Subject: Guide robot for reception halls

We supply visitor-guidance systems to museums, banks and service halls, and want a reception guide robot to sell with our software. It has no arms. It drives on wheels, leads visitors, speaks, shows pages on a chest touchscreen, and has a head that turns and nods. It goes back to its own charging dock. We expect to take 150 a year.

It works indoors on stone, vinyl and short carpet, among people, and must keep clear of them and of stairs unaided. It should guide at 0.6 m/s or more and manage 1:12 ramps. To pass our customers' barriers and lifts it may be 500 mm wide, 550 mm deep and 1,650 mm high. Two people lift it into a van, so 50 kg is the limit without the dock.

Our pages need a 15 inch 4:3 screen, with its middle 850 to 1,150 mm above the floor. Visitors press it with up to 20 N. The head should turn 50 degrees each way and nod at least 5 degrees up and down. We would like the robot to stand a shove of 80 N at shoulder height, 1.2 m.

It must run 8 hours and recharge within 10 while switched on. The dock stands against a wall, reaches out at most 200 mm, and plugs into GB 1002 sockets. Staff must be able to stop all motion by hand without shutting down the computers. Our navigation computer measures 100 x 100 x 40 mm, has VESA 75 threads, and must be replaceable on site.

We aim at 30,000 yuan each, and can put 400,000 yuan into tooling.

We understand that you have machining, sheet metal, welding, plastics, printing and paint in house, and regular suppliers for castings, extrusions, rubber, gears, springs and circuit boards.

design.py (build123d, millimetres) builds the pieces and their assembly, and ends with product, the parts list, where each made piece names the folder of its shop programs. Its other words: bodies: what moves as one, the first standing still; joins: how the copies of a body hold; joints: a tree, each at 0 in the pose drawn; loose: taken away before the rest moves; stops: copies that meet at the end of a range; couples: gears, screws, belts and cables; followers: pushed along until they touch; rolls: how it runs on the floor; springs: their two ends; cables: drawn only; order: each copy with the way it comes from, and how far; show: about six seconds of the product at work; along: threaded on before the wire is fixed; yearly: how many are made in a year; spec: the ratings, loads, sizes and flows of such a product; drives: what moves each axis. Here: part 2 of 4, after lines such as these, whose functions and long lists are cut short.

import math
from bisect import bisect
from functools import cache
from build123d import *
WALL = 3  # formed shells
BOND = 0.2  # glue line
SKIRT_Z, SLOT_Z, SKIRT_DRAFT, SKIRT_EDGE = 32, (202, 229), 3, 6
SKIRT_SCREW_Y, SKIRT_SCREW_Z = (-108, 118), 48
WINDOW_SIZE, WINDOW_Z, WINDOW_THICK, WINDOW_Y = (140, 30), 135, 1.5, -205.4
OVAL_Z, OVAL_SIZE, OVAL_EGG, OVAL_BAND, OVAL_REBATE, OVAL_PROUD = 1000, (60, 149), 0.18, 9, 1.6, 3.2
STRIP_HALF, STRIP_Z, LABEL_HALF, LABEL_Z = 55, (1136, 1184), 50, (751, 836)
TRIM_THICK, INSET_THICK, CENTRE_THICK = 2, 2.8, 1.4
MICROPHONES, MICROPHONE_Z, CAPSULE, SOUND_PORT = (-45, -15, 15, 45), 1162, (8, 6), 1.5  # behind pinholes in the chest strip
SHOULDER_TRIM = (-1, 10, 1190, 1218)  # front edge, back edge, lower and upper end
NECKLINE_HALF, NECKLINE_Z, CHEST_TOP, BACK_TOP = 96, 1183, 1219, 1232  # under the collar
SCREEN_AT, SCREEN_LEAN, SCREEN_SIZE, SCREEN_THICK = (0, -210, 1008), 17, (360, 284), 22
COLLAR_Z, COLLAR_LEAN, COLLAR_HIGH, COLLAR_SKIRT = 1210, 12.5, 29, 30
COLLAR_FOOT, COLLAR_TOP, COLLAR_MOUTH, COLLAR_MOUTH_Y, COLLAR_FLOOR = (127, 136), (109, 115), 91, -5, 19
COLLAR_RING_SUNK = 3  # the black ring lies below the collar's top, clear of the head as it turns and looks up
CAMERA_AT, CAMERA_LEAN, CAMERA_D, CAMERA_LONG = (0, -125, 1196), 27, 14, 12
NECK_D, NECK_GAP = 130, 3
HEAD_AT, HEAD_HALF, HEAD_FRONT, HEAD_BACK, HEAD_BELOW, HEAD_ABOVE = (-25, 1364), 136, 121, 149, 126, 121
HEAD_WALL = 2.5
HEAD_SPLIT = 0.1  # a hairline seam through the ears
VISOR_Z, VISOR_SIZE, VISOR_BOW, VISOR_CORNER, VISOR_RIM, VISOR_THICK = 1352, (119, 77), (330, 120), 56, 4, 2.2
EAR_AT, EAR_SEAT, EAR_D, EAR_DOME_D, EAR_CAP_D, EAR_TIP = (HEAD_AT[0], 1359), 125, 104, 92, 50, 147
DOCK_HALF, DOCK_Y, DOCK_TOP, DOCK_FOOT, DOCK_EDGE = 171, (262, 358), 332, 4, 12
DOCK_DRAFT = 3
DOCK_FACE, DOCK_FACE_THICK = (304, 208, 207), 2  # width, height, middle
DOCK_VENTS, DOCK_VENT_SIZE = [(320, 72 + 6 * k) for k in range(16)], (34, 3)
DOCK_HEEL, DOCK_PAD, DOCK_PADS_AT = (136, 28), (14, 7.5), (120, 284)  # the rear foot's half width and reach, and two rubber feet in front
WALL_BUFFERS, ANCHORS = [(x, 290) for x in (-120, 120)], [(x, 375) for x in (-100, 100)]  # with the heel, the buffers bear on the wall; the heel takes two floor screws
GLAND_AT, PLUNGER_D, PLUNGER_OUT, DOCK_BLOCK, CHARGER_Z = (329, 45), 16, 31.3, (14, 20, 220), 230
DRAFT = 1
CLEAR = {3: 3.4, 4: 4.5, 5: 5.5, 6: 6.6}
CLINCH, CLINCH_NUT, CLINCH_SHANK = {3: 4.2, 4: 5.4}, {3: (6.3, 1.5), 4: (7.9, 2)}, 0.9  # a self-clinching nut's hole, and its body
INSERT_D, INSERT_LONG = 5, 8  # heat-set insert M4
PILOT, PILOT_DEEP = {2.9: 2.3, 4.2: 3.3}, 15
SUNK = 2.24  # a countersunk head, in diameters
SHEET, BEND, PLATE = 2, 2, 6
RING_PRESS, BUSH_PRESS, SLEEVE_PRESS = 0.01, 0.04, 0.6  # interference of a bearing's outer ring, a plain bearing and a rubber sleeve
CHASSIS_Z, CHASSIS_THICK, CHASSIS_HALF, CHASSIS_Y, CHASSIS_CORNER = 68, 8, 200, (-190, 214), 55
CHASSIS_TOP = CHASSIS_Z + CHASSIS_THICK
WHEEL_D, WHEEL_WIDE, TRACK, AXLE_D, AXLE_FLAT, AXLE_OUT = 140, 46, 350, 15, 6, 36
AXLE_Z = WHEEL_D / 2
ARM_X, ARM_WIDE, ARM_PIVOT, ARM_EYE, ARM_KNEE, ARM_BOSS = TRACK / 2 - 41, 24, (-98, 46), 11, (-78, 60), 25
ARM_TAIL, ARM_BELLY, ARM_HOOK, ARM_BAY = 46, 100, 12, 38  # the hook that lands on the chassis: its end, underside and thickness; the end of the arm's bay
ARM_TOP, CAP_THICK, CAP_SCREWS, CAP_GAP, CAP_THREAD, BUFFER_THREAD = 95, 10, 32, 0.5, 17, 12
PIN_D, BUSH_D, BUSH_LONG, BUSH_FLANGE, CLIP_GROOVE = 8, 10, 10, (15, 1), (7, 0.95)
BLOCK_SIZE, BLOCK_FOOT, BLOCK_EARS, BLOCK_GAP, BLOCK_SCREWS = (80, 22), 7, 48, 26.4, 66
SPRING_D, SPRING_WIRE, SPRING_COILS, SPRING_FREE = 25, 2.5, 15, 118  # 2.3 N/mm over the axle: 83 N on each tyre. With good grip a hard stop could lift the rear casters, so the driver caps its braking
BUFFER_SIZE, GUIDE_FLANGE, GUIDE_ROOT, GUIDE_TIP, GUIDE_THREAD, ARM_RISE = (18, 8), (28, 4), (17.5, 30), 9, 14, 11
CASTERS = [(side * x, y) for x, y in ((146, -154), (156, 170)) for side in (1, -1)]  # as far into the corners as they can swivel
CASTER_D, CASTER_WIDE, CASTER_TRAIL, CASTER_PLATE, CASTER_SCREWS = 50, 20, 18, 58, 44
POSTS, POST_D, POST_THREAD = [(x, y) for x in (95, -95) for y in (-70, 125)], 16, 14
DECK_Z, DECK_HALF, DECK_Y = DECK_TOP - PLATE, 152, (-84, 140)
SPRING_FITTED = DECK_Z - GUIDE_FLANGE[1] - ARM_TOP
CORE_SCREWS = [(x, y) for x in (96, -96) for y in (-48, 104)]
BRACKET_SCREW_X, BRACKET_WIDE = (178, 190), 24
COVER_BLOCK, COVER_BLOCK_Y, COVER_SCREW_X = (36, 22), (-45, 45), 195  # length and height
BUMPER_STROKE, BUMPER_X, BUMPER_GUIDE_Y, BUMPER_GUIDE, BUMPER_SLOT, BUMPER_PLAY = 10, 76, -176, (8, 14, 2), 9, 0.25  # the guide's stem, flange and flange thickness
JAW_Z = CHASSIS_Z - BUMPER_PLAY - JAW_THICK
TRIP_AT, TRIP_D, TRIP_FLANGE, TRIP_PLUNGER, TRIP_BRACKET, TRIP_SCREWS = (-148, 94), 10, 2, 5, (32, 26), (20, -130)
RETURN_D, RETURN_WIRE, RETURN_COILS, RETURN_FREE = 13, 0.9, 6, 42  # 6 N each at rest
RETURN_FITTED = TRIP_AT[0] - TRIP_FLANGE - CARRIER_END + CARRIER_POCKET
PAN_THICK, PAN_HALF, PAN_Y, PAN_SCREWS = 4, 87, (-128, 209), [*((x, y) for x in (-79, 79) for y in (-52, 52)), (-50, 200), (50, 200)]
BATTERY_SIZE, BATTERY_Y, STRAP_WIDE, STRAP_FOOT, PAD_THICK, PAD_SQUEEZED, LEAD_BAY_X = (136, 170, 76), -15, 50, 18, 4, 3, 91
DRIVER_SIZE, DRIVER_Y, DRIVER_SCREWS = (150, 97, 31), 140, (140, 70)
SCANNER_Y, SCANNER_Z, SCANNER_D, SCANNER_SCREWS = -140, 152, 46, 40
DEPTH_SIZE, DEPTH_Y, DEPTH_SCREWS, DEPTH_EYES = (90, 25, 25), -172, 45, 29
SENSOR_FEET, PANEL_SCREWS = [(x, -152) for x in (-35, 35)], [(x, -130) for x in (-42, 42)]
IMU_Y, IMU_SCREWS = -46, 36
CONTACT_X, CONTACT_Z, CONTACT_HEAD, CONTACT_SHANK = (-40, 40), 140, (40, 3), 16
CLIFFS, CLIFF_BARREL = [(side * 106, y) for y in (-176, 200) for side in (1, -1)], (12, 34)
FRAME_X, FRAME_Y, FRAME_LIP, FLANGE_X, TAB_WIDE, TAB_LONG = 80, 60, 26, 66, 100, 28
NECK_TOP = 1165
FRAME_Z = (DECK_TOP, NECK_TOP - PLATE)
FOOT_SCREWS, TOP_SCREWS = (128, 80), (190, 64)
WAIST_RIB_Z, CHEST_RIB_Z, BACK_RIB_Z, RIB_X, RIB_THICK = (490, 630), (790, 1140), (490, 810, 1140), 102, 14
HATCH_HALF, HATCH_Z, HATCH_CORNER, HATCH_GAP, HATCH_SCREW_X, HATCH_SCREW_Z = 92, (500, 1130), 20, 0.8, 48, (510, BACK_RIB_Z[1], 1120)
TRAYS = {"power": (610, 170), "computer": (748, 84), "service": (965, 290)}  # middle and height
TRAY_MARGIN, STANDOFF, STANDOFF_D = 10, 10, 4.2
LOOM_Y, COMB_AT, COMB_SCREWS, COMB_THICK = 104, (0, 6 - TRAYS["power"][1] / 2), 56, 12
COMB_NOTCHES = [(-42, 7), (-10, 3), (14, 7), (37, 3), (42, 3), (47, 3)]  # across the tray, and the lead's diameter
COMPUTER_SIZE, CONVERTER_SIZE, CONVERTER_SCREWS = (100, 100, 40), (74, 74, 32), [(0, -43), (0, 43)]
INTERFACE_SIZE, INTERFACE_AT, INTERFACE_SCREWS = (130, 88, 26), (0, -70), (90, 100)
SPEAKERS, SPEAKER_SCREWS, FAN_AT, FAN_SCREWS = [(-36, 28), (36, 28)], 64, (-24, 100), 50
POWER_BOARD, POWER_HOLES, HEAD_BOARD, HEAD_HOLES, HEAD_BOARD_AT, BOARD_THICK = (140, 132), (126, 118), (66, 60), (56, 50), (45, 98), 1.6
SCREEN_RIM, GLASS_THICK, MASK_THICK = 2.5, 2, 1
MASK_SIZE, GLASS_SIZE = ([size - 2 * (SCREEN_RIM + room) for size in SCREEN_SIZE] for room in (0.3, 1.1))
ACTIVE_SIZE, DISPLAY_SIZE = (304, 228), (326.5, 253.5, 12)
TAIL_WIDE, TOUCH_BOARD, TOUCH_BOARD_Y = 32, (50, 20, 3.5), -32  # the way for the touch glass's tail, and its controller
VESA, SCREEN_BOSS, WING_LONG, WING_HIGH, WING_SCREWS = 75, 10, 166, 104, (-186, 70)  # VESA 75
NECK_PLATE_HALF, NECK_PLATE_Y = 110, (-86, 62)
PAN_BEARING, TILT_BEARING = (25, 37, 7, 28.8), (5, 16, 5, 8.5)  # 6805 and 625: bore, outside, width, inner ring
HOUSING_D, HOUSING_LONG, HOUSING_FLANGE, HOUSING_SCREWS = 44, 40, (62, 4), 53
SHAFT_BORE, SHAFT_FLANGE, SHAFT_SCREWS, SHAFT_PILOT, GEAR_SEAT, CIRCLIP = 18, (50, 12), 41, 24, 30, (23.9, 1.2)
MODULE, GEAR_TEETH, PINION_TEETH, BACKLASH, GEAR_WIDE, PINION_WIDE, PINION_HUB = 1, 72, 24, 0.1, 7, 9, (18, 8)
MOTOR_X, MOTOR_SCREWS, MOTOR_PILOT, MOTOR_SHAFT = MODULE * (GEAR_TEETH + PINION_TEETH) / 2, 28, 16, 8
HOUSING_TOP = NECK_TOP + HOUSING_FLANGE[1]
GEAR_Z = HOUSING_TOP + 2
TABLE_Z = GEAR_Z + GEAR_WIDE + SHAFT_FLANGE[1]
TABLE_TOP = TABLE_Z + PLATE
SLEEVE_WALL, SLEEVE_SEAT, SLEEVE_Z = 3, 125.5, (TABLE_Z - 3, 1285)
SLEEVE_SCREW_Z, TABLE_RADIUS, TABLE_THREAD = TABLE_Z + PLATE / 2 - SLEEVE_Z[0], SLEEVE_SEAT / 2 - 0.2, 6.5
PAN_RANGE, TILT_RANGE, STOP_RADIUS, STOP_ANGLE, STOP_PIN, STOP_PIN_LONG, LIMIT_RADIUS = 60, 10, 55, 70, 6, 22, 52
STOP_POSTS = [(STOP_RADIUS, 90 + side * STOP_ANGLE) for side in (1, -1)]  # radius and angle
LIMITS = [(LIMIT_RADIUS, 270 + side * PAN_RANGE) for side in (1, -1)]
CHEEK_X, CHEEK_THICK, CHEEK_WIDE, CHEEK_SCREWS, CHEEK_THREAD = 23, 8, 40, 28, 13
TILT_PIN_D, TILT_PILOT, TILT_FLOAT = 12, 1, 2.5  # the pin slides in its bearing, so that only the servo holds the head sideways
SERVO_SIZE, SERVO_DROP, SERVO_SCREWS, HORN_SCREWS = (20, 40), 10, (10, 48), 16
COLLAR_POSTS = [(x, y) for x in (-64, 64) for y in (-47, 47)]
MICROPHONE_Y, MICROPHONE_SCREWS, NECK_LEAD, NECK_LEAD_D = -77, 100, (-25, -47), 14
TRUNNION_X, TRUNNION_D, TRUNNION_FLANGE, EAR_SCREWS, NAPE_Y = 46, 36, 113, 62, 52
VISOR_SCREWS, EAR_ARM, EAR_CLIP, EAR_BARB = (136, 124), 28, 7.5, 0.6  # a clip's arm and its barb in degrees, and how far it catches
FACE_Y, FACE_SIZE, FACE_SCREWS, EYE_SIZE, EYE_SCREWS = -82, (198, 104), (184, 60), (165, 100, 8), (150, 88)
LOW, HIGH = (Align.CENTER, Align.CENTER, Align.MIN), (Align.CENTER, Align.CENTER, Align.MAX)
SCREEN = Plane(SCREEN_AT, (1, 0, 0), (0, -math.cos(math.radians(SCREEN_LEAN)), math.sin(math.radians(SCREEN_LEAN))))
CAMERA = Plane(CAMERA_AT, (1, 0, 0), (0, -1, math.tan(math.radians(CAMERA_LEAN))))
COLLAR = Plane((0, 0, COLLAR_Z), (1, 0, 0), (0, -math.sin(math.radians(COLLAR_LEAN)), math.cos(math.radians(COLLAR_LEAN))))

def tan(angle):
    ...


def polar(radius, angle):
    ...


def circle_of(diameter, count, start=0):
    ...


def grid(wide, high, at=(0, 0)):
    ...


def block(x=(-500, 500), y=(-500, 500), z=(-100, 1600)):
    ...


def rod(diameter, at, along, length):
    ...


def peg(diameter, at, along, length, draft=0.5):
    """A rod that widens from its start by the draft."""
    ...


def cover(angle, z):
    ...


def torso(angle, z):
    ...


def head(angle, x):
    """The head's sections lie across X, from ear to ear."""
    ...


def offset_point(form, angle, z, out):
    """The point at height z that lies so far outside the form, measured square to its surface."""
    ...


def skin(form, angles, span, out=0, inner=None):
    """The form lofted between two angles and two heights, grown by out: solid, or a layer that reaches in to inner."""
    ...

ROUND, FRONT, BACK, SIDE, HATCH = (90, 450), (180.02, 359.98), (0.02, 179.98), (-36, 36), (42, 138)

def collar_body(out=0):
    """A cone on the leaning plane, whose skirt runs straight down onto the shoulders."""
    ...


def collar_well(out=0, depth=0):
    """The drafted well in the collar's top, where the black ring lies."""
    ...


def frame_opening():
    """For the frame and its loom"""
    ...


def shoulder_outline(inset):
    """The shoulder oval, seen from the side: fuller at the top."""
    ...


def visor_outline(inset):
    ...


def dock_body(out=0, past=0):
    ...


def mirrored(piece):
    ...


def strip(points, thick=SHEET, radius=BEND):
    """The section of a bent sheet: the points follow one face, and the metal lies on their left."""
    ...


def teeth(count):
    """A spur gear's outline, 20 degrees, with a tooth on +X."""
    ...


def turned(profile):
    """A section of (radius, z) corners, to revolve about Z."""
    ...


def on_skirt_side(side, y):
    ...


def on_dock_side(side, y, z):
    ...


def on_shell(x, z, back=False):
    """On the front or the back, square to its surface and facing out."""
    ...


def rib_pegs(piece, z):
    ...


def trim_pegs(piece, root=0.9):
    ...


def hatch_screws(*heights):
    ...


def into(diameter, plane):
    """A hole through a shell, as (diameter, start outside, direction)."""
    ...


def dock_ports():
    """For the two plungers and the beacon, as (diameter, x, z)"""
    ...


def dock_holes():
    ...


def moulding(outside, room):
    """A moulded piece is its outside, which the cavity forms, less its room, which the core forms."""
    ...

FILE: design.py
def make_label_plate():
    with BuildPart() as p:
        add(skin(torso, (250, 290), (LABEL_Z[0] - 8, LABEL_Z[1] + 8), TRIM_THICK, BOND))
        add(block(x=(-LABEL_HALF, LABEL_HALF), z=LABEL_Z), mode=Mode.INTERSECT)
        add(trim_pegs("label"))
    return p.part


def make_chest_strip():
    with BuildPart() as p:
        add(skin(torso, (240, 300), (STRIP_Z[0] - 21, STRIP_Z[1] + 6), TRIM_THICK, BOND))
        add(block(x=(-STRIP_HALF, STRIP_HALF), z=STRIP_Z), mode=Mode.INTERSECT)
        add(collar_body(0.4), mode=Mode.SUBTRACT)
        add([rod(*into(SOUND_PORT, on_shell(x, MICROPHONE_Z)), 8) for x in MICROPHONES], mode=Mode.SUBTRACT)
        add(trim_pegs("chest strip", 1.3))
    return p.part


@cache
def make_left_shoulder_trim():
    front, back, low, high = SHOULDER_TRIM
    with BuildPart() as p:
        add(skin(torso, (-8, 16), (low - 8, high + 4), TRIM_THICK, BOND))
        add(block(y=(front, back), z=(low, high)), mode=Mode.INTERSECT)
        add(collar_body(0.4), mode=Mode.SUBTRACT)
    return p.part


def make_right_shoulder_trim():
    return mirrored(make_left_shoulder_trim())


def shoulder_layer(out, inner):
    return skin(torso, SIDE, (OVAL_Z - OVAL_SIZE[1] - 10, OVAL_Z + OVAL_SIZE[1] + 10), out, inner)


@cache
def make_left_oval_bezel():
    """A frame over the shells' joint, with a rebate for the plate."""
    with BuildPart() as p:
        add(shoulder_layer(OVAL_PROUD, BOND))
        extrude(shoulder_outline(0) - shoulder_outline(OVAL_BAND + 6), amount=300, mode=Mode.INTERSECT)
        add(trim_pegs("oval", OVAL_PROUD / 2))
        with BuildPart(mode=Mode.SUBTRACT):
            add(shoulder_layer(2 * OVAL_PROUD, OVAL_REBATE))
            extrude(shoulder_outline(OVAL_BAND), amount=300, mode=Mode.INTERSECT)
    return p.part


def make_right_oval_bezel():
    return mirrored(make_left_oval_bezel())


@cache
def make_left_oval_plate():
    with BuildPart() as p:
        add(shoulder_layer(OVAL_PROUD + 0.6, OVAL_REBATE + BOND))
        extrude(shoulder_outline(OVAL_BAND + 0.3), amount=300, mode=Mode.INTERSECT)
    return p.part


def make_right_oval_plate():
    return mirrored(make_left_oval_plate())


def collar_forms():
    """Four hollow posts stand on the neck plate"""
    with BuildPart() as outside:
        add([collar_body(), block((-75, 75), (-58, 58), (NECK_TOP - 1, COLLAR_Z + 5))])
        add([collar_well(), *(peg(8, (x, y, NECK_TOP + WALL), (0, 0, 1), 100) for x, y in COLLAR_POSTS)], mode=Mode.SUBTRACT)
    with BuildPart() as room:
        add([collar_body(-WALL), skin(torso, ROUND, (COLLAR_Z - 75, BACK_TOP + 0.7), 0.7)])
        add([collar_well(WALL, WALL), *(peg(12.6, (x, y, NECK_TOP), (0, 0, 1), 100) for x, y in COLLAR_POSTS)], mode=Mode.SUBTRACT)
        add(peg(NECK_D + 2 * NECK_GAP + 1, (0, 0, COLLAR_Z + 50), (0, 0, -1), 80))
        add([rod(CLEAR[4], (x, y, NECK_TOP - 1), (0, 0, 1), WALL + 2) for x, y in COLLAR_POSTS])
    return outside.part, room.part


def make_collar():
    with BuildPart() as p:
        add(moulding(*collar_forms()))
        add(rod(CAMERA_D + 2 * BOND, CAMERA.offset(4).origin, -CAMERA.z_dir, 12), mode=Mode.SUBTRACT)
    return p.part


def make_collar_ring():
    top = COLLAR_HIGH - COLLAR_RING_SUNK
    with BuildPart() as p:
        add(collar_well(-0.6, -0.05))
        split(bisect_by=COLLAR.offset(top), keep=Keep.BOTTOM)
        for height, inset in ((COLLAR_FLOOR + 2, 8), (top + 0.5, 2.5)):
            with BuildSketch(COLLAR.offset(height)):
                with Locations((0, 1.5)):
                    Circle(COLLAR_MOUTH - inset)
        loft(mode=Mode.SUBTRACT)
        add(rod(NECK_D + 2 * NECK_GAP, (0, 0, COLLAR_Z - 30), (0, 0, 1), 120), mode=Mode.SUBTRACT)
        # A relief over the collar's parting line
        add(rod(NECK_D + 4 * NECK_GAP, (0, 0, COLLAR_Z - 30), (0, 0, 1), 120).split(COLLAR.offset(COLLAR_FLOOR + 0.8), Keep.BOTTOM), mode=Mode.SUBTRACT)
    return p.part


# ---------------------------------------------------------------- head

def face_layer(out, inner):
    return skin(head, (108, 252), (-VISOR_SIZE[0] - 5, VISOR_SIZE[0] + 5), out, inner)


def head_forms(way):
    """The half of the head that looks that way along Y. The two part through the ears."""
    (y, z), spots, r = EAR_AT, grid(*FACE_SCREWS, (0, VISOR_Z)), NECK_D / 2 + NECK_GAP
    rim, angles = y + way * HEAD_SPLIT, (-100, 100) if way > 0 else (80, 280)
    with BuildPart() as outside:
        add(skin(head, angles, (-EAR_SEAT - 7.5, EAR_SEAT + 7.5)))
        if way > 0:  # four sunk screws
            add([peg(7, (u, NAPE_Y + HEAD_WALL, v), (0, 1, 0), 70, DRAFT) for u, v in spots], mode=Mode.SUBTRACT)
    with BuildPart() as room:
        add(skin(head, angles, (-EAR_SEAT - 5, EAR_SEAT + 5), -HEAD_WALL))
        if way > 0:
            add([peg(11, (u, NAPE_Y, v), (0, 1, 0), 70, DRAFT) for u, v in spots], mode=Mode.SUBTRACT)
            add([rod(CLEAR[3], (u, NAPE_Y - 1, v), (0, 1, 0), HEAD_WALL + 2) for u, v in spots])
        else:
            extrude(Pos(0, y - 20) * visor_outline(-BOND), amount=HEAD_FRONT)
        add(rod(EAR_D + 2 * BOND, (-HEAD_HALF - 10, y, z), (1, 0, 0), 2 * HEAD_HALF + 20))
        with BuildSketch(Plane.XY.offset(HEAD_AT[1] - HEAD_BELOW - 10)):  # room for the neck as the head nods
            with Locations((0, y)):
                Circle(r + 1)
            with Locations((0, -y - 4)):
                Circle(r)
            make_hull()
        extrude(amount=70)
        add(block((-180, 180), sorted((rim, rim - way * 150)), (1190, 1530)))
    return outside.part, room.part


def make_head_front():
    return moulding(*head_forms(-1))


def make_head_back():
    return moulding(*head_forms(1))


def trunnion(holes, d, pilot=0):
    """A tube from the ear that carries the head on the tilt axis. Its web takes the face frame and the head's back"""
    (y, z), x, reach = EAR_AT, FACE_SCREWS[0] / 2, FACE_SCREWS[1] / 2
    ear = Plane((0, y, z), (0, 1, 0), (1, 0, 0))
    with BuildPart() as p:
        add(skin(head, (0, 360), (EAR_SEAT - 14, EAR_SEAT + 5), -HEAD_WALL - BOND))
        add(rod(TRUNNION_FLANGE, (EAR_SEAT - 7, y, z), (1, 0, 0), 11), mode=Mode.INTERSECT)
        with Locations(ear.offset(EAR_SEAT)):
            Cylinder(EAR_D / 2 + 0.2, 20, align=LOW, mode=Mode.SUBTRACT)
            with Locations((0, 0, -3)):
                Cylinder(EAR_D / 2 - 8, 20, align=HIGH, mode=Mode.SUBTRACT)
            with Locations(*circle_of(EAR_SCREWS, 3)):
                Cylinder(4, 10, align=HIGH)
                Cylinder(PILOT[2.9] / 2, 10, align=HIGH, mode=Mode.SUBTRACT)
            Cylinder(TRUNNION_D / 2, EAR_SEAT - TRUNNION_X, align=HIGH)
        with BuildSketch(Plane.YZ.offset(x)):
            Polygon((FACE_Y, VISOR_Z + reach + 4), (FACE_Y, VISOR_Z - reach - 4), (y, z - 24), (NAPE_Y, VISOR_Z - reach - 4), (NAPE_Y, VISOR_Z + reach + 4), (y, z + 24), align=None)
        extrude(amount=1.5, both=True)
        for end, way in ((FACE_Y, 1), (NAPE_Y, -1)):
            add([rod(9, (x, end, VISOR_Z + v), (0, way, 0), 14) for v in (reach, -reach)])
            add([rod(PILOT[2.9], (x, end, VISOR_Z + v), (0, way, 0), 11) for v in (reach, -reach)], mode=Mode.SUBTRACT)
        with Locations(ear.offset(TRUNNION_X + 4)):
            Cylinder(TRUNNION_D / 2 - HEAD_WALL, 100, align=LOW, mode=Mode.SUBTRACT)
            with Locations(*holes):
                Cylinder(CLEAR[d] / 2, 4, align=HIGH, mode=Mode.SUBTRACT)
        chamfer(p.edges().filter_by(GeomType.CIRCLE).group_by(Axis.X)[0].sort_by(SortBy.RADIUS)[-1], 1)
        if pilot:
            add(rod(TILT_PIN_D + 2 * BOND, (TRUNNION_X, y, z), (1, 0, 0), pilot), mode=Mode.SUBTRACT)
    return p.part


def make_left_trunnion():
    return trunnion(circle_of(HORN_SCREWS, 4), 3)


def make_right_trunnion():
    return mirrored(trunnion([(0, 0)], 4, TILT_PILOT))


def make_visor_rim():
    with BuildPart() as p:
        add(face_layer(1, -VISOR_THICK - 2.5))
        extrude(visor_outline(0) - visor_outline(VISOR_RIM + 5), amount=300, mode=Mode.INTERSECT)
        for x, z in grid(*VISOR_SCREWS, (0, VISOR_Z)):  # posts that reach the face frame
            foot = (x, FACE_Y - SHEET, z)
            add(rod(7, foot, (0, -1, 0), 60) & face_layer(-WALL, None))
            add(rod(PILOT[2.9], foot, (0, -1, 0), 11), mode=Mode.SUBTRACT)
        with BuildPart(mode=Mode.SUBTRACT):
            add(face_layer(3, -VISOR_THICK - BOND))
            extrude(visor_outline(VISOR_RIM - 0.4), amount=300, mode=Mode.INTERSECT)
    return p.part


def make_visor():
    with BuildPart() as p:
        add(face_layer(0, -VISOR_THICK))
        extrude(visor_outline(VISOR_RIM), amount=300, mode=Mode.INTERSECT)
    return p.part


def make_ear_ring():
    r, seat = EAR_D / 2, EAR_DOME_D / 2 + 0.2
    with BuildPart() as p:
        with BuildSketch(Plane.XZ) as s:
            Polygon((20, 0), (r, 0), (r, 10), (seat, 10), (seat, 5.6), (seat + 0.9, 4.7), (seat + 0.9, 3), (20, 3), align=None)
            fillet(s.vertices().sort_by_distance((r, 10, 0))[0], 4.5)
        revolve(axis=Axis.Z)
        with Locations(*circle_of(EAR_SCREWS, 3)):
            Hole(CLEAR[3] / 2)
    return p.part


def make_ear_dome():
    r, cap, top = EAR_DOME_D / 2, EAR_CAP_D / 2 + 4.2, EAR_TIP - EAR_SEAT - 1.5
    with BuildPart() as p:
        with BuildSketch(Plane.XZ):
            with BuildLine():
                Polyline((cap, top), (cap, top - 3), (cap - 5, top - 3), (cap - 5, top - 5), (cap + 1, top - 5))
                RadiusArc((cap + 1, top - 5), (r - 2.5, 9), 26)
                Polyline((r - 2.5, 9), (r - 2.5, 3), (r, 3), (r, 10.5))
                RadiusArc((r, 10.5), (cap, top), -24)
            make_face()
        revolve(axis=Axis.Z)
        # Three clips, with a 30 degree lead-in and a 45 degree face that lets go. Their arms run round the rim, along the printed layers
        barb = EAR_BARB + 0.2
        window = turned([(r - 4, 2), (r + 1, 2), (r + 1, 8.8), (r - 4, 8.8)])
        arm = turned([(r - 2.5, 3.5), (r, 3.5), (r, 8), (r - 2.5, 8)])
        clip = turned([(r - 1, 3.5), (r, 3.5), (r + barb, 4.8), (r, 4.8 + barb), (r - 1, 4.8 + barb)])
        for angle in range(0, 360, 120):
            revolve(Rot(0, 0, angle - 1) * window, Axis.Z, EAR_ARM + 1, mode=Mode.SUBTRACT)
            revolve(Rot(0, 0, angle) * arm, Axis.Z, EAR_ARM + 1)
            revolve(Rot(0, 0, angle) * clip, Axis.Z, EAR_CLIP)
    return p.part


def make_ear_bezel():
    r, top = EAR_CAP_D / 2, EAR_TIP - EAR_SEAT
    with BuildPart() as p:
        with BuildSketch(Plane.XZ) as s:
            Polygon((r - 4, top - 4.5), (r + 4, top - 4.5), (r + 4, top - 0.5), (r + 0.2, top - 0.5), (r + 0.2, top - 2.5), (r - 4, top - 2.5), align=None)
            fillet(s.vertices().sort_by_distance((r + 4, top, 0))[0], 1)
        revolve(axis=Axis.Z)
    return p.part


def make_ear_cap():
    r, top = EAR_CAP_D / 2, EAR_TIP - EAR_SEAT
    with BuildPart() as p:
        with BuildSketch(Plane.XZ):
            with BuildLine():
                Polyline((0, top + 1), (0, top - 2.5), (r, top - 2.5), (r, top - 0.5))
                TangentArc((0, top + 1), (r, top - 0.5), tangent=(1, 0))
            make_face()
        revolve(axis=Axis.Z)
    return p.part


# ---------------------------------------------------------------- chest screen, in the frame of its glass

def screen_housing_forms():
    """Ribs bed the display and the glass, and four bosses on a VESA 75 square reach the bracket"""
    (wide, high), floor, bed = SCREEN_SIZE, SCREEN_RIM - SCREEN_THICK, -GLASS_THICK - MASK_THICK
    with BuildPart() as outside:
        with BuildSketch():
            RectangleRounded(wide, high, 7)
        extrude(amount=-SCREEN_THICK, taper=DRAFT)
        fillet(outside.edges().group_by(Axis.Z)[0], 3)
        for x, y in grid(VESA, VESA):
            add(peg(10, (x, y, -SCREEN_THICK - SCREEN_BOSS), (0, 0, 1), SCREEN_BOSS + 1, DRAFT))
            add(rod(INSERT_D, (x, y, -SCREEN_THICK - SCREEN_BOSS), (0, 0, 1), SCREEN_BOSS), mode=Mode.SUBTRACT)
    with BuildPart() as room:
        with BuildSketch():
            RectangleRounded(wide - 2 * SCREEN_RIM, high - 2 * SCREEN_RIM, 7 - SCREEN_RIM)
        extrude(amount=floor, taper=DRAFT)
        halves = [(side * (wide + TAIL_WIDE) / 4, y) for side in (1, -1) for y in (-100, -55)]  # the lower ribs leave a way for the glass's tail
        for size, spots in (((1.9, high), [(x, 0) for x in (-130, -55, 55, 130)]), ((wide, 1.9), [(0, 55), (0, 100)]), (((wide - TAIL_WIDE) / 2, 1.9), halves)):
            with BuildSketch(Plane.XY.offset(floor)):
                with Locations(*spots):
                    Rectangle(*size)
            extrude(amount=bed - floor, taper=0.6, mode=Mode.SUBTRACT)
        with BuildSketch(Plane.XY.offset(bed - DISPLAY_SIZE[2])):
            Rectangle(DISPLAY_SIZE[0] + 0.5, DISPLAY_SIZE[1] + 0.5)
        extrude(amount=DISPLAY_SIZE[2] + 1, taper=-DRAFT)
        add([rod(24, (0, 0, floor + 1), (0, 0, -1), SCREEN_RIM + 2), block((-220, 220), (-180, 180), (0, 30))])
    return outside.part, room.part


def make_screen_housing():
    return moulding(*screen_housing_forms())


def make_screen_mask():
    with BuildPart() as p:
        with BuildSketch():
            RectangleRounded(*MASK_SIZE, 4)
            RectangleRounded(ACTIVE_SIZE[0] + 2, ACTIVE_SIZE[1] + 2, 1, mode=Mode.SUBTRACT)
            with Locations((0, -MASK_SIZE[1] / 2)):  # for the glass's tail
                RectangleRounded(TAIL_WIDE, 6, 1, mode=Mode.SUBTRACT)
        extrude(amount=MASK_THICK)
    return p.part


def make_touch_glass():
    with BuildPart() as p:
        with BuildSketch():
            RectangleRounded(*GLASS_SIZE, 4)
        extrude(amount=-GLASS_THICK)
    return p.part


def make_chest_display():
    with BuildPart() as p:
        Box(*DISPLAY_SIZE, align=HIGH)
    return p.part


# ---------------------------------------------------------------- dock

def make_dock_housing():
    with BuildPart() as p:
        add(dock_body(0, -0.1))
        add(dock_body(-WALL, 1), mode=Mode.SUBTRACT)
        with BuildSketch(*[on_dock_side(side, *at) for side in (1, -1) for at in DOCK_VENTS]):
            SlotOverall(*DOCK_VENT_SIZE, rotation=90)
        extrude(amount=2 * WALL, both=True, mode=Mode.SUBTRACT)
        add([rod(d, at, way, 16) for d, at, way in dock_holes()], mode=Mode.SUBTRACT)
    return p.part


def make_dock_face():
    with BuildPart() as p:
        with BuildSketch():
            RectangleRounded(*DOCK_FACE[:2], 22)
            for d, x, z in dock_ports():
                with Locations((x, z - DOCK_FACE[2])):
                    Circle(d / 2, mode=Mode.SUBTRACT)
        extrude(amount=DOCK_FACE_THICK)
    return p.part


def make_dock_plate():
    """The back, with a foot bent outward"""
    back, (heel, reach) = DOCK_Y[1], DOCK_HEEL
    with BuildPart() as p:
        with BuildSketch(Plane.XZ.offset(-back)):
            with Locations((0, (DOCK_FOOT + DOCK_TOP) / 2)):
                RectangleRounded(2 * DOCK_HALF - 4, DOCK_TOP - DOCK_FOOT - 4, 30)
        extrude(amount=-SHEET)
        extrude(Plane.YZ * strip([(back, 12), (back, 0), (back + reach, 0)]), amount=heel, both=True)
        fillet(p.edges().filter_by(Axis.Z).group_by(Axis.Y)[-1], 10)
        add([rod(d, (x, back, z), (0, 1, 0), SHEET) for d, spots in ((CLEAR[4], dock_screws() + WALL_BUFFERS), (CLINCH[4], charger_screws())) for x, z in spots], mode=Mode.SUBTRACT)
        add([rod(CLEAR[6], (x, y, 0), (0, 0, 1), SHEET) for x, y in ANCHORS], mode=Mode.SUBTRACT)
    return p.part


def dock_screws():
    return grid(2 * (DOCK_HALF - WALL) - DOCK_BLOCK[0], DOCK_BLOCK[2] - 20, (0, (DOCK_FOOT + DOCK_TOP) / 2))


def charger_screws():
    return [(x, CHARGER_Z) for x in (-82, 82)]


def dock_block_section():
    wide, deep, _ = DOCK_BLOCK
    return [(-wide / 2, 0), (-wide / 2, -deep), (wide / 2 - BOND - deep * tan(DOCK_DRAFT), -deep), (wide / 2 - BOND, 0)]


def dock_block_holes():
    return [(0, 0, side * (DOCK_BLOCK[2] / 2 - 10)) for side in (1, -1)]


def make_dock_block():
    """Bonded inside the housing's drafted side"""
    with BuildPart() as p:
        with BuildSketch():
            Polygon(*dock_block_section(), align=None)
        extrude(amount=DOCK_BLOCK[2] / 2, both=True)
        add([rod(PILOT[4.2], at, (0, -1, 0), DOCK_BLOCK[1]) for at in dock_block_holes()], mode=Mode.SUBTRACT)
    return p.part


# ---------------------------------------------------------------- chassis and running gear

def chassis_holes():
    """The tapped holes by size, then the clearance holes."""
    tapped = {5: [*(at for caster in CASTERS for at in grid(CASTER_SCREWS, CASTER_SCREWS, caster)), *block_screws(), *PAN_SCREWS], 4: bracket_screws() + trip_screws()}
    return tapped, {CLEAR[6]: POSTS, CLEAR[4]: SENSOR_FEET}


def trip_screws():
    return [(side * BUMPER_X + way * TRIP_SCREWS[0] / 2, TRIP_SCREWS[1]) for side in (1, -1) for way in (1, -1)]


def block_screws():
    return [(side * ARM_X + x, ARM_PIVOT[0]) for side in (1, -1) for x in (-BLOCK_SCREWS / 2, BLOCK_SCREWS / 2)]


def strap_screws():
    return grid(STRAP_WIDE - 20, BATTERY_SIZE[1] + 2 * (STRAP_FOOT - 7), (0, BATTERY_Y))


def pan_threads():
    return [*strap_screws(), *grid(*DRIVER_SCREWS, (0, DRIVER_Y))]


def bracket_screws():
    return [(side * x, y) for side in (1, -1) for y in SKIRT_SCREW_Y for x in BRACKET_SCREW_X]


def make_chassis_plate():
    with BuildPart() as p:
        with BuildSketch() as s:
            with Locations((0, sum(CHASSIS_Y) / 2)):
                RectangleRounded(2 * CHASSIS_HALF, CHASSIS_Y[1] - CHASSIS_Y[0], CHASSIS_CORNER)
            # Bays for each wheel, its arm and its cable
            reach = WHEEL_D / 2 + 7
            for x, front, back in ((TRACK / 2 - WHEEL_WIDE / 2 - 4, -reach, reach), (ARM_X - ARM_WIDE / 2 - 8, -reach, ARM_BAY), (LEAD_BAY_X, -10, 10)):
                with Locations(*[(side * (x + 100), (front + back) / 2) for side in (1, -1)]):
                    Rectangle(200, back - front, mode=Mode.SUBTRACT)
            fillet(s.vertices().filter_by(lambda v: abs(v.Y) < reach + 1), 4)
            # The bumper's guides rest on the front ends of their slots
            with Locations(*[(x, BUMPER_GUIDE_Y - BUMPER_GUIDE[0] / 2) for x in (BUMPER_X, -BUMPER_X)]):
                SlotOverall(BUMPER_STROKE + BUMPER_SLOT + 1, BUMPER_SLOT, rotation=90, align=(Align.MIN, Align.CENTER), mode=Mode.SUBTRACT)
            with Locations(*CLIFFS):
                Circle(CLIFF_BARREL[0] / 2 + 0.25, mode=Mode.SUBTRACT)
            # The battery and the wheel driver come up through it on the belly pan
            with BuildSketch(mode=Mode.SUBTRACT) as window:
                for y, size in ((BATTERY_Y, (BATTERY_SIZE[0] + 3, BATTERY_SIZE[1] + 2 * STRAP_FOOT + 8)), (DRIVER_Y, (DRIVER_SIZE[0] + 4, DRIVER_SIZE[1] + 4))):
                    with Locations((0, y)):
                        Rectangle(*size)
                fillet(window.vertices(), 3)
        extrude(amount=CHASSIS_THICK)
        for holes in chassis_holes():
            for d, spots in holes.items():
                with Locations(*spots):
                    Hole(d / 2)
    return p.part


def make_belly_pan():
    """Six screws from below free it, with the battery and the wheel driver on it."""
    with BuildPart() as p:
        with BuildSketch():
            with Locations((0, sum(PAN_Y) / 2)):
                RectangleRounded(2 * PAN_HALF, PAN_Y[1] - PAN_Y[0], 12)
        extrude(amount=-PAN_THICK)
        for d, spots in ((4, pan_threads()), (CLEAR[5], PAN_SCREWS)):
            with Locations(*spots):
                Hole(d / 2)
    return p.part

def make_swing_arm():
    """Across Z, with the axle at the origin. The cap clamps the axle's flat."""
    (y, z), knee = ((u, v - AXLE_Z) for u, v in (ARM_PIVOT, ARM_KNEE))
    top, belly, foot, seat = ARM_TOP - AXLE_Z, ARM_BELLY - AXLE_Z, CAP_GAP - AXLE_FLAT, SPRING_D / 2 + 3.5

    def on_eye(u, v, side):
        angle = math.atan2(v - z, u - y) + side * math.acos(ARM_EYE / math.hypot(u - y, v - z))
        return y + ARM_EYE * math.cos(angle), z + ARM_EYE * math.sin(angle)

    upper, lower = on_eye(*knee, 1), on_eye(-ARM_BOSS, foot, -1)
    with BuildPart() as p:
        with BuildSketch() as s:
            with BuildLine():
                Polyline(lower, (-ARM_BOSS, foot), (ARM_BOSS, foot), (ARM_BOSS, belly), (ARM_TAIL, belly), (ARM_TAIL, belly + ARM_HOOK),
                         (seat + ARM_HOOK, belly + ARM_HOOK), (seat, top), (-ARM_BOSS, top), knee, upper)
                ThreePointArc(upper, (y - ARM_EYE, z), lower)
            make_face()
            for corner, radius in (((ARM_BOSS, belly), 6), ((seat, top), 6), (knee, 20)):
                fillet(s.vertices().sort_by_distance((*corner, 0))[0], radius)
            with Locations((0, -10)):
                SlotCenterToCenter(20, AXLE_D, rotation=90, mode=Mode.SUBTRACT)
        extrude(amount=ARM_WIDE / 2, both=True)
        with Locations((y, z)):
            Hole(BUSH_D / 2)
        add([rod(6, (x, foot, 0), (0, 1, 0), CAP_THREAD) for x in (-CAP_SCREWS / 2, CAP_SCREWS / 2)], mode=Mode.SUBTRACT)
        add(rod(4, (0, top, 0), (0, -1, 0), BUFFER_THREAD), mode=Mode.SUBTRACT)
    return p.part


def make_axle_cap():
    with BuildPart() as p:
        with BuildSketch():
            RectangleRounded(ARM_WIDE, 2 * ARM_BOSS, 3)
        extrude(amount=-CAP_THICK)
        with GridLocations(0, CAP_SCREWS, 1, 2):
            Hole(CLEAR[6] / 2)
    return p.part


def make_pivot_block():
    """It hangs under the chassis, foot up."""
    pin = CHASSIS_Z - ARM_PIVOT[1]
    with BuildPart() as p:
        Box(*BLOCK_SIZE, BLOCK_FOOT, align=LOW)
        Box(BLOCK_EARS, BLOCK_SIZE[1], pin + 10, align=LOW)
        with Locations((0, 0, BLOCK_FOOT)):
            Box(BLOCK_GAP, 40, 40, align=LOW, mode=Mode.SUBTRACT)
        with GridLocations(BLOCK_SCREWS, 0, 2, 1):
            Hole(CLEAR[5] / 2)
        add(rod(PIN_D, (-BLOCK_EARS, 0, pin), (1, 0, 0), 2 * BLOCK_EARS), mode=Mode.SUBTRACT)
    return p.part


def pivot_pin_profile():
    r, groove, wide = PIN_D / 2 - 0.02, CLIP_GROOVE[0] / 2, CLIP_GROOVE[1]
    z = -BLOCK_EARS - 0.2
    return [(0, 2.5), (5.2, 2.5), (5.5, 2.2), (5.5, 0), (r, 0), (r, z), (groove, z), (groove, z - wide), (r, z - wide), (r, z - 2.5), (r - 0.5, z - 3), (0, z - 3)]


def make_pivot_pin():
    with BuildPart() as p:
        revolve(turned(pivot_pin_profile()), axis=Axis.Z)
    return p.part


def spring_guide_profile():
    """The stem tapers, since the spring's foot swings fore and aft with the arm."""
    long, (d, thick), (root, straight) = DECK_Z - ARM_TOP - BUFFER_SIZE[1] - ARM_RISE, GUIDE_FLANGE, GUIDE_ROOT
    return [(0, -GUIDE_THREAD), (2.5, -GUIDE_THREAD), (2.5, 0), (d / 2, 0), (d / 2, -thick), (root / 2, -thick), (root / 2, -straight), (GUIDE_TIP / 2, -long), (0, -long)]


def make_spring_guide():
    with BuildPart() as p:
        revolve(turned(spring_guide_profile()), axis=Axis.Z)
    return p.part


def make_wheel_spring():
    with BuildPart() as p:
        Cylinder(SPRING_D / 2, SPRING_FITTED, align=LOW)
        Hole(SPRING_D / 2 - SPRING_WIRE)
    return p.part


def make_bumper_spring():
    with BuildPart() as p:
        Cylinder(RETURN_D / 2, RETURN_FITTED, align=LOW)
        Hole(RETURN_D / 2 - RETURN_WIRE)
    return p.part


def bumper_guide_profile():
    """From the stem's end down; the flange's top is z = 0."""
    (stem, flange, thick), long = BUMPER_GUIDE, CHASSIS_TOP + BUMPER_PLAY - JAW_Z
    return [(stem / 2 - 0.3, long), (stem / 2, long - 0.3), (stem / 2, 0), (flange / 2, 0), (flange / 2, -thick)]


def make_bumper_guide():
    outside = bumper_guide_profile()
    with BuildPart() as p:
        revolve(turned([(CLEAR[4] / 2, outside[0][1]), *outside, (CLEAR[4] / 2, outside[-1][1])]), axis=Axis.Z)
    return p.part


def make_bumper_bracket():
    (y, z), (wide, deep) = TRIP_AT, TRIP_BRACKET
    with BuildPart() as p:
        extrude(Plane.YZ * strip([(y, z + 12), (y, CHASSIS_TOP), (y + deep, CHASSIS_TOP)]), amount=wide / 2, both=True)
        add(rod(TRIP_D + 0.5, (0, y, z), (0, 1, 0), SHEET), mode=Mode.SUBTRACT)
        add([rod(CLEAR[4], (way * TRIP_SCREWS[0] / 2, TRIP_SCREWS[1], CHASSIS_TOP), (0, 0, 1), SHEET) for way in (1, -1)], mode=Mode.SUBTRACT)
    return p.part


def make_deck_post():
    long = DECK_Z - CHASSIS_TOP
    with BuildPart() as p:
        Cylinder(POST_D / 2, long, align=LOW)
        chamfer(p.edges().filter_by(GeomType.CIRCLE), 0.5)
        add([rod(6, (0, 0, z), (0, 0, way), POST_THREAD) for z, way in ((0, 1), (long, -1))], mode=Mode.SUBTRACT)
    return p.part


def deck_holes():
    """The tapped holes by size, then the countersunk ones."""
    tapped = {6: grid(*FOOT_SCREWS), 5: CORE_SCREWS, 3: [(x, IMU_Y) for x in (-IMU_SCREWS / 2, IMU_SCREWS / 2)]}
    return tapped, {6: POSTS, 5: [(x, 0) for x in (ARM_X, -ARM_X)]}


def make_deck():
    tapped, sunk = deck_holes()
    with BuildPart() as p:
        with BuildSketch():
            with Locations((0, sum(DECK_Y) / 2)):
                RectangleRounded(2 * DECK_HALF, DECK_Y[1] - DECK_Y[0], 15)
            with Locations((0, 8)):
                RectangleRounded(80, 66, 10, mode=Mode.SUBTRACT)
            with Locations((0, 90)):
                RectangleRounded(130, 48, 10, mode=Mode.SUBTRACT)
        extrude(amount=-PLATE)
        for d, spots in tapped.items():
            with Locations(*spots):
                Hole(d / 2)
        for d, spots in sunk.items():
            with Locations(*spots):
                CounterSinkHole(CLEAR[d] / 2, SUNK * d / 2, counter_sink_angle=90)
    return p.part


def make_battery_strap():
    """It squeezes a foam pad onto the battery."""
    y, high, end = BATTERY_SIZE[1] / 2 + 1, BATTERY_SIZE[2] + PAD_SQUEEZED, BATTERY_SIZE[1] / 2 + STRAP_FOOT
    with BuildPart() as p:
        extrude(Plane.YZ * strip([(-end, 0), (-y, 0), (-y, high), (y, high), (y, 0), (end, 0)]), amount=STRAP_WIDE / 2, both=True)
        with Locations(*[(u, v - BATTERY_Y) for u, v in strap_screws()]):
            Hole(CLEAR[4] / 2)
    return p.part


def make_skirt_bracket():
    wall = on_skirt_side(1, 0).offset(-WALL)
    knee, toe = ((wall.origin.X - (z - wall.origin.Z) * tan(SKIRT_DRAFT), z) for z in (CHASSIS_TOP + SHEET, SKIRT_SCREW_Z - 10))
    with BuildPart() as p:
        extrude(Plane.XZ * strip([toe, knee, (BRACKET_SCREW_X[0] - 7, knee[1])]), amount=BRACKET_WIDE / 2, both=True)
        with Locations(*[(x, 0, CHASSIS_TOP) for x in BRACKET_SCREW_X]):
            Cylinder(CLEAR[4] / 2, SHEET, align=LOW, mode=Mode.SUBTRACT)
        add(rod(CLINCH[4], wall.origin, -wall.z_dir, SHEET + 1), mode=Mode.SUBTRACT)
    return p.part


def make_sensor_bracket():
    section = [(SCANNER_Y + 28, SCANNER_Z), (DEPTH_Y, SCANNER_Z), (DEPTH_Y, CHASSIS_TOP), (SENSOR_FEET[0][1] + 10, CHASSIS_TOP)]
    with BuildPart() as p:
        extrude(Plane.YZ * strip(section), amount=50, both=True)
        add([rod(CLEAR[3], (x, y, SCANNER_Z), (0, 0, -1), SHEET) for x, y in grid(SCANNER_SCREWS, SCANNER_SCREWS, (0, SCANNER_Y))], mode=Mode.SUBTRACT)
        add([rod(d, (x, DEPTH_Y, WINDOW_Z), (0, 1, 0), SHEET) for d, x in ((CLEAR[3], -DEPTH_SCREWS / 2), (CLEAR[3], DEPTH_SCREWS / 2), (16, 0))], mode=Mode.SUBTRACT)
        add([rod(CLINCH[4], (x, y, CHASSIS_TOP), (0, 0, 1), SHEET) for x, y in SENSOR_FEET], mode=Mode.SUBTRACT)
        add([rod(CLEAR[4], (x, y, SCANNER_Z), (0, 0, -1), SHEET) for x, y in PANEL_SCREWS], mode=Mode.SUBTRACT)
        # A driver reaches the scanner's front screws through the foot
        add([rod(7, (x, y, CHASSIS_TOP), (0, 0, 1), SHEET) for x, y in grid(SCANNER_SCREWS, SCANNER_SCREWS, (0, SCANNER_Y))[::2]], mode=Mode.SUBTRACT)
    return p.part


def charge_contact_profile():
    r, thick = CONTACT_HEAD[0] / 2, CONTACT_HEAD[1]
    return [(0, thick), (r - 1, thick), (r, thick - 1), (r, 0), (2.2, 0), (2.2, -2), (3, -2), (3, 0.8 - CONTACT_SHANK), (2.2, -CONTACT_SHANK), (0, -CONTACT_SHANK)]


def make_charge_contact():
    with BuildPart() as p:
        revolve(turned(charge_contact_profile()), axis=Axis.Z)
    return p.part


def make_slot_core():
    """The black wall at the back of the scanner's slot. It leaves the scanner 250 degrees."""
    half, nose, tail = 106, -88, 130
    with BuildPart() as p:
        with BuildSketch() as s:
            Polygon((-half, tail), (-half, nose + 26), (-half / 2, nose), (half / 2, nose), (half, nose + 26), (half, tail), align=None)
            fillet(s.vertices(), 16)
            offset(amount=-2.5, mode=Mode.SUBTRACT)
            with Locations(*CORE_SCREWS):
                Circle(8.5)
                Circle(CLEAR[5] / 2, mode=Mode.SUBTRACT)
        extrude(amount=SLOT_Z[1] - WALL - SLOT_Z[0])
    return p.part


def cover_screws():
    return [(side * COVER_SCREW_X, y) for side in (1, -1) for y in COVER_BLOCK_Y]


def make_slot_ceiling():
    """The base cover's rim stands on this steel plate, which bears a child's step and the robot's weight when it is lifted."""
    edge = Edge.make_spline([offset_point(cover, 90 + 5 * k, SLOT_Z[1], -0.3)[:2] for k in range(72)], periodic=True)
    with BuildPart() as p:
        extrude(Face(Wire(edge)), amount=WALL, dir=(0, 0, -1))
        extrude(Pos(0, 0, -SLOT_Z[0]) * frame_opening(), amount=5, both=True, mode=Mode.SUBTRACT)
        with Locations(*CORE_SCREWS, *cover_screws()):
            Hole(CLEAR[5] / 2)
    return p.part


# ---------------------------------------------------------------- frame

def tray_screws(tray):
    return grid(2 * FLANGE_X, TRAYS[tray][1] - 2 * TRAY_MARGIN)


def wing_screws(side):
    return [SCREEN.from_local_coords((side * FRAME_X, v * WING_SCREWS[1] / 2, WING_SCREWS[0])) for v in (1, -1)]


def upright_holes():
    """Its holes for clinch nuts, as (start, direction). One upright serves both sides, so the holes are alike front and back."""
    heights = sorted({*WAIST_RIB_Z, *CHEST_RIB_Z, *BACK_RIB_Z, *(TRAYS[tray][0] + v for tray in TRAYS for _, v in tray_screws(tray))})
    return [*(((FLANGE_X, way * FRAME_Y, z), (0, -way, 0)) for way in (1, -1) for z in heights),
            *(((FRAME_X, way * at.Y, at.Z), (-1, 0, 0)) for way in (1, -1) for at in wing_screws(1)),
            *(((x, y, FRAME_Z[1]), (0, 0, -1)) for x, y in grid(*TOP_SCREWS) if x > 0)]


def make_upright():
    (low, high), x, y = FRAME_Z, FRAME_X, FRAME_Y
    with BuildPart() as p:
        extrude(Plane.XY.offset(low + 8) * strip([(x - FRAME_LIP, -y), (x, -y), (x, y), (x - FRAME_LIP, y)]), amount=high - low - 16, dir=(0, 0, 1))
        extrude(Plane.XZ * strip([(x - TAB_LONG, low), (x, low), (x, high - SHEET), (x + TAB_LONG, high - SHEET)]), amount=TAB_WIDE / 2, both=True)
        with BuildSketch(Plane.YZ.offset(x)):
            with Locations(*[(0, z) for z in (300, 450, 600, 750)]):
                SlotOverall(120, 64, rotation=90)
            with Locations((0, 860), (0, 1080)):
                Circle(32)
        extrude(amount=-SHEET, mode=Mode.SUBTRACT)
        add([rod(CLINCH[4], at, way, SHEET) for at, way in upright_holes()], mode=Mode.SUBTRACT)
        add([rod(CLEAR[6], (u, v, low), (0, 0, 1), SHEET) for u, v in grid(*FOOT_SCREWS) if u > 0], mode=Mode.SUBTRACT)
    return p.part


def make_frame_tie():
    with BuildPart() as p:
        with BuildSketch():
            RectangleRounded(2 * RIB_X + 20, 26, 5)
        extrude(amount=-SHEET)
        for x, d in ((FLANGE_X, CLEAR[4]), (RIB_X, CLEAR[5])):  # the ribs' screws have play to set the seams by
            with GridLocations(2 * x, 0, 2, 1):
                Hole(d / 2)
    return p.part


def speaker_screws():
    return [(x, v + way * SPEAKER_SCREWS / 2) for x, v in SPEAKERS for way in (1, -1)]


def comb_screws():
    return [(COMB_AT[0] + side * COMB_SCREWS / 2, COMB_AT[1]) for side in (1, -1)]


def tray_holes(tray):
    """The clinch nuts by size, then the plain holes."""
    return {"computer": ({}, {CLEAR[4]: grid(VESA, VESA), 50: [(0, 0)]}),
            "power": ({4: CONVERTER_SCREWS, 3: comb_screws()}, {STANDOFF_D: grid(*POWER_HOLES)}),
            "service": ({3: [*grid(*INTERFACE_SCREWS, INTERFACE_AT), *speaker_screws()], 4: grid(FAN_SCREWS, FAN_SCREWS, FAN_AT)},
                        {STANDOFF_D: grid(*HEAD_HOLES, HEAD_BOARD_AT), 56: [FAN_AT], 64: [INTERFACE_AT]})}[tray]


def tray_plate(tray):
    nuts, plain = tray_holes(tray)
    with BuildPart() as p:
        with BuildSketch():
            RectangleRounded(2 * FRAME_X, TRAYS[tray][1], 6)
        extrude(amount=-SHEET)
        for holes in ({CLINCH[d]: spots for d, spots in nuts.items()}, plain, {CLEAR[4]: tray_screws(tray)}):
            for d, spots in holes.items():
                with Locations(*spots):
                    Hole(d / 2)
    return p.part


def make_computer_tray():
    return tray_plate("computer")


def make_power_tray():
    return tray_plate("power")


def make_service_tray():
    return tray_plate("service")


def make_loom_comb():
    """It stands on the power tray and grips the leads that hang down to the base, so that they don't pull on their plugs."""
    lane = LOOM_Y - FRAME_Y - SHEET
    with BuildPart() as p:
        with BuildSketch(Plane.XZ):
            with Locations((0, lane - 2)):
                RectangleRounded(104, 14, 2)
            with GridLocations(COMB_SCREWS, 0, 2, 1):
                Rectangle(COMB_THICK, lane, align=(Align.CENTER, Align.MIN))
            for x, d in COMB_NOTCHES:
                with Locations((x, lane)):
                    Circle(d / 2, mode=Mode.SUBTRACT)
                    Rectangle(0.75 * d, 10, align=(Align.CENTER, Align.MIN), mode=Mode.SUBTRACT)
        extrude(amount=COMB_THICK / 2, both=True)
        with Locations((0, 0, lane + 5)):
            with GridLocations(COMB_SCREWS, 0, 2, 1):
                CounterBoreHole(CLEAR[3] / 2, 3.25, lane + 1)
    return p.part


def make_screen_bracket():
    """In the screen's frame. One bracket serves both sides."""
    face, x = -SCREEN_THICK - SCREEN_BOSS, FRAME_X + SHEET
    with BuildPart() as p:
        extrude(Plane.XZ * strip([(x, face - WING_LONG), (x, face), (VESA / 2 - 10, face)]), amount=WING_HIGH / 2, both=True)
        with BuildSketch(Plane.YZ.offset(FRAME_X)):
            with Locations((0, face - WING_LONG / 2 + 4)):
                SlotOverall(104, 52, rotation=90)
        extrude(amount=SHEET, mode=Mode.SUBTRACT)
        for v in (1, -1):
            add(rod(CLEAR[4], (VESA / 2, v * VESA / 2, face), (0, 0, -1), SHEET), mode=Mode.SUBTRACT)
            add(rod(CLEAR[4], (FRAME_X, v * WING_SCREWS[1] / 2, WING_SCREWS[0]), (1, 0, 0), SHEET), mode=Mode.SUBTRACT)
    return p.part


def front_rib(z, kind):
    """A hoop that is bonded inside a front shell, with two legs that a tie is screwed to."""
    span, foot, half = (z - 20, z + 20), -FRAME_Y - SHEET, RIB_THICK / 2
    with BuildPart() as p:
        add(skin(torso, FRONT, span, -WALL - BOND))
        add(block((-RIB_X - half, RIB_X + half), (-300, foot), (z - half, z + half)), mode=Mode.INTERSECT)
        add(skin(torso, FRONT, span, -WALL - 13) & block(x=(half - RIB_X, RIB_X - half)), mode=Mode.SUBTRACT)
        add(rib_pegs(kind, z))
        add([rod(PILOT[4.2], (x, foot, z), (0, -1, 0), PILOT_DEEP) for x in (RIB_X, -RIB_X)], mode=Mode.SUBTRACT)
    return p.part


def back_rib(z, screw_z):
    """A hoop that is bonded inside the back shell, with two legs that sink its screws, and a ledge with two inserts for the hatch."""
    span, half, wide = (z - 40, z + 40), RIB_THICK / 2, HATCH_HALF + 14
    with BuildPart() as p:
        add(skin(torso, BACK, span, -WALL - BOND))
        with BuildSketch(Plane.XZ):
            with Locations((0, z)):
                Rectangle(2 * wide, RIB_THICK)
            with Locations((0, (z + screw_z) / 2)):
                Rectangle(2 * HATCH_SCREW_X + RIB_THICK, abs(z - screw_z) + RIB_THICK)
        extrude(amount=-300, mode=Mode.INTERSECT)
        with BuildPart(mode=Mode.SUBTRACT):
            add([skin(torso, BACK, span, -WALL - 10), block(y=(-10, FRAME_Y))])
            add([block((x - half, x + half), (FRAME_Y, 300)) for x in (FLANGE_X, -FLANGE_X)], mode=Mode.SUBTRACT)
        for x in (FLANGE_X, -FLANGE_X):
            add([rod(CLEAR[4] + 0.5, (x, FRAME_Y, z), (0, 1, 0), 6), rod(9, (x, FRAME_Y + 6, z), (0, 1, 0), 120)], mode=Mode.SUBTRACT)
        add([rod(INSERT_D, at.origin, -at.z_dir, 16) for at in hatch_screws(screw_z)], mode=Mode.SUBTRACT)
        add(rib_pegs("back rib", z))
    return p.part


def make_lower_waist_rib():
    return front_rib(WAIST_RIB_Z[0], "waist rib")


def make_upper_waist_rib():
    return front_rib(WAIST_RIB_Z[1], "waist rib")


def make_lower_chest_rib():
    return front_rib(CHEST_RIB_Z[0], "chest rib")


def make_upper_chest_rib():
    return front_rib(CHEST_RIB_Z[1], "chest rib")


def make_lower_back_rib():
    return back_rib(BACK_RIB_Z[0], HATCH_SCREW_Z[0])


def make_middle_back_rib():
    return back_rib(BACK_RIB_Z[1], HATCH_SCREW_Z[1])


def make_upper_back_rib():
    return back_rib(BACK_RIB_Z[2], HATCH_SCREW_Z[2])


def bare_board(size, holes):
    with BuildPart() as p:
        with BuildSketch():
            RectangleRounded(*size, 3)
        extrude(amount=BOARD_THICK)
        with Locations(*grid(*holes)):
            Hole(1.6)
    return p.part


def make_power_board():
    return bare_board(POWER_BOARD, POWER_HOLES)


def make_head_board():
    return bare_board(HEAD_BOARD, HEAD_HOLES)


# ---------------------------------------------------------------- neck

def neck_plate_holes():
    """The tapped holes by size, then the drilled ones."""
    tapped = {3: [*circle_of(HOUSING_SCREWS, 4, 45), *((x, MICROPHONE_Y) for x in (-MICROPHONE_SCREWS / 2, MICROPHONE_SCREWS / 2))],
              4: COLLAR_POSTS, 5: [polar(*at) for at in LIMITS]}
    return tapped, {CLEAR[3]: motor_screws(), CLEAR[4]: grid(*TOP_SCREWS), STOP_PIN: [polar(*at) for at in STOP_POSTS]}


def motor_screws():
    return [(MOTOR_X + x, y) for x, y in circle_of(MOTOR_SCREWS, 4, 45)]


def make_neck_plate():
    with BuildPart() as p:
        with BuildSketch():
            with Locations((0, sum(NECK_PLATE_Y) / 2)):
                RectangleRounded(2 * NECK_PLATE_HALF, NECK_PLATE_Y[1] - NECK_PLATE_Y[0], 20)
        extrude(amount=-PLATE)
        for holes in (*neck_plate_holes(), {HOUSING_D: [(0, 0)], MOTOR_PILOT: [(MOTOR_X, 0)], NECK_LEAD_D: [NECK_LEAD]}):
            for d, spots in holes.items():
                with Locations(*spots):
                    Hole(d / 2)
    return p.part


def pan_housing_profile():
    """From the flange's top down: the outside, and the bore with a seat at each end."""
    (flange, thick), r, seat, wide, end = HOUSING_FLANGE, HOUSING_D / 2 - 0.02, (PAN_BEARING[1] - RING_PRESS) / 2, PAN_BEARING[2], -HOUSING_LONG
    outside = [(flange / 2 - 0.3, 0), (flange / 2, -0.3), (flange / 2, -thick), (r, -thick), (r, end + 0.7), (r - 0.7, end)]
    bore = [(seat + 0.5, 0), (seat, -0.5), (seat, -wide), (seat - 1.5, -wide), (seat - 1.5, end + wide), (seat, end + wide), (seat, end + 0.5), (seat + 0.5, end)]
    return outside, bore


def make_pan_housing():
    outside, bore = pan_housing_profile()
    with BuildPart() as p:
        revolve(turned(outside + bore[::-1]), axis=Axis.Z)
        with Locations(*circle_of(HOUSING_SCREWS, 4, 45)):
            CounterSinkHole(CLEAR[3] / 2, SUNK * 3 / 2, HOUSING_FLANGE[1], 90)
    return p.part


def pan_shaft_profile():
    """From the top down, with the upper bearing's shoulder at z = 0."""
    r, groove, clip = (PAN_BEARING[0] + RING_PRESS / 2) / 2, CIRCLIP[0] / 2, -HOUSING_LONG
    gear, flange, top = GEAR_Z - HOUSING_TOP, GEAR_Z + GEAR_WIDE - HOUSING_TOP, TABLE_Z - HOUSING_TOP
    pilot, rim, seat = SHAFT_PILOT / 2 - 0.02, SHAFT_FLANGE[0] / 2, GEAR_SEAT / 2 - 0.02
    return [(pilot - 0.5, top + 4), (pilot, top + 3.5), (pilot, top), (rim, top), (rim, flange), (seat, flange), (seat, gear + 0.5), (r + 1.5, gear - 0.5),
            (r + 1.5, 0), (r, 0), (r, clip), (groove, clip), (groove, clip - 1.3), (r, clip - 1.3), (r, clip - 4), (r - 0.7, clip - 5)]


def make_pan_shaft():
    outside = pan_shaft_profile()
    with BuildPart() as p:
        revolve(turned([(SHAFT_BORE / 2, outside[0][1]), *outside, (SHAFT_BORE / 2, outside[-1][1])]), axis=Axis.Z)
        for d, start in ((3, 0), (4, 45)):
            with Locations(*circle_of(SHAFT_SCREWS, 4, start)):
                Hole(d / 2)
    return p.part


def gear_screws():
    """The gear stands turned by half a tooth."""
    return circle_of(SHAFT_SCREWS, 4, -180 / GEAR_TEETH)


def make_pan_gear():
    with BuildPart() as p:
        extrude(teeth(GEAR_TEETH), amount=GEAR_WIDE)
        Hole(GEAR_SEAT / 2)
        with Locations(*[Plane((x, y, 0), z_dir=(0, 0, -1)) for x, y in gear_screws()]):
            CounterSinkHole(CLEAR[3] / 2, SUNK * 3 / 2, GEAR_WIDE, 90)
    return p.part


def make_pan_pinion():
    with BuildPart() as p:
        extrude(teeth(PINION_TEETH), amount=PINION_WIDE)
        with Locations((0, 0, PINION_WIDE)):
            Cylinder(PINION_HUB[0] / 2, PINION_HUB[1], align=LOW)
        Hole(MOTOR_SHAFT / 2)
        add(rod(4, (0, 0, PINION_WIDE + PINION_HUB[1] / 2), (1, 0, 0), 12), mode=Mode.SUBTRACT)
    return p.part


def cheek_screws():
    return grid(2 * CHEEK_X + CHEEK_THICK, CHEEK_SCREWS)


def sleeve_screws():
    """They lie clear of the magnet and the stop pin."""
    return [Vector(x, y) for x, y in circle_of(2, 3)]


def turntable_holes():
    return {CLEAR[4]: [*circle_of(SHAFT_SCREWS, 4, 45), *cheek_screws()], STOP_PIN: [(0, STOP_RADIUS)], 6.1: [(0, -LIMIT_RADIUS)], SHAFT_PILOT: [(0, 0)]}


def make_turntable():
    with BuildPart() as p:
        Cylinder(TABLE_RADIUS, PLATE, align=LOW)
        for d, spots in turntable_holes().items():
            with Locations(*spots):
                Hole(d / 2)
        add([rod(3, way * TABLE_RADIUS + Vector(0, 0, PLATE / 2), -way, TABLE_THREAD) for way in sleeve_screws()], mode=Mode.SUBTRACT)
    return p.part


def sleeve_seat_profile():
    """The bore that stands on the turntable."""
    r, deep = SLEEVE_SEAT / 2, TABLE_TOP - SLEEVE_Z[0]
    return [(r + 0.5, 0), (r, 0.5), (r, deep), (NECK_D / 2 - SLEEVE_WALL, deep)]


def make_neck_sleeve():
    r, top = NECK_D / 2, SLEEVE_Z[1] - SLEEVE_Z[0]
    with BuildPart() as p:
        revolve(turned([*sleeve_seat_profile(), (r - SLEEVE_WALL, top), (r, top), (r, 0)]), axis=Axis.Z)
        add([rod(CLEAR[3], (0, 0, SLEEVE_SCREW_Z), way, NECK_D) for way in sleeve_screws()], mode=Mode.SUBTRACT)
    return p.part
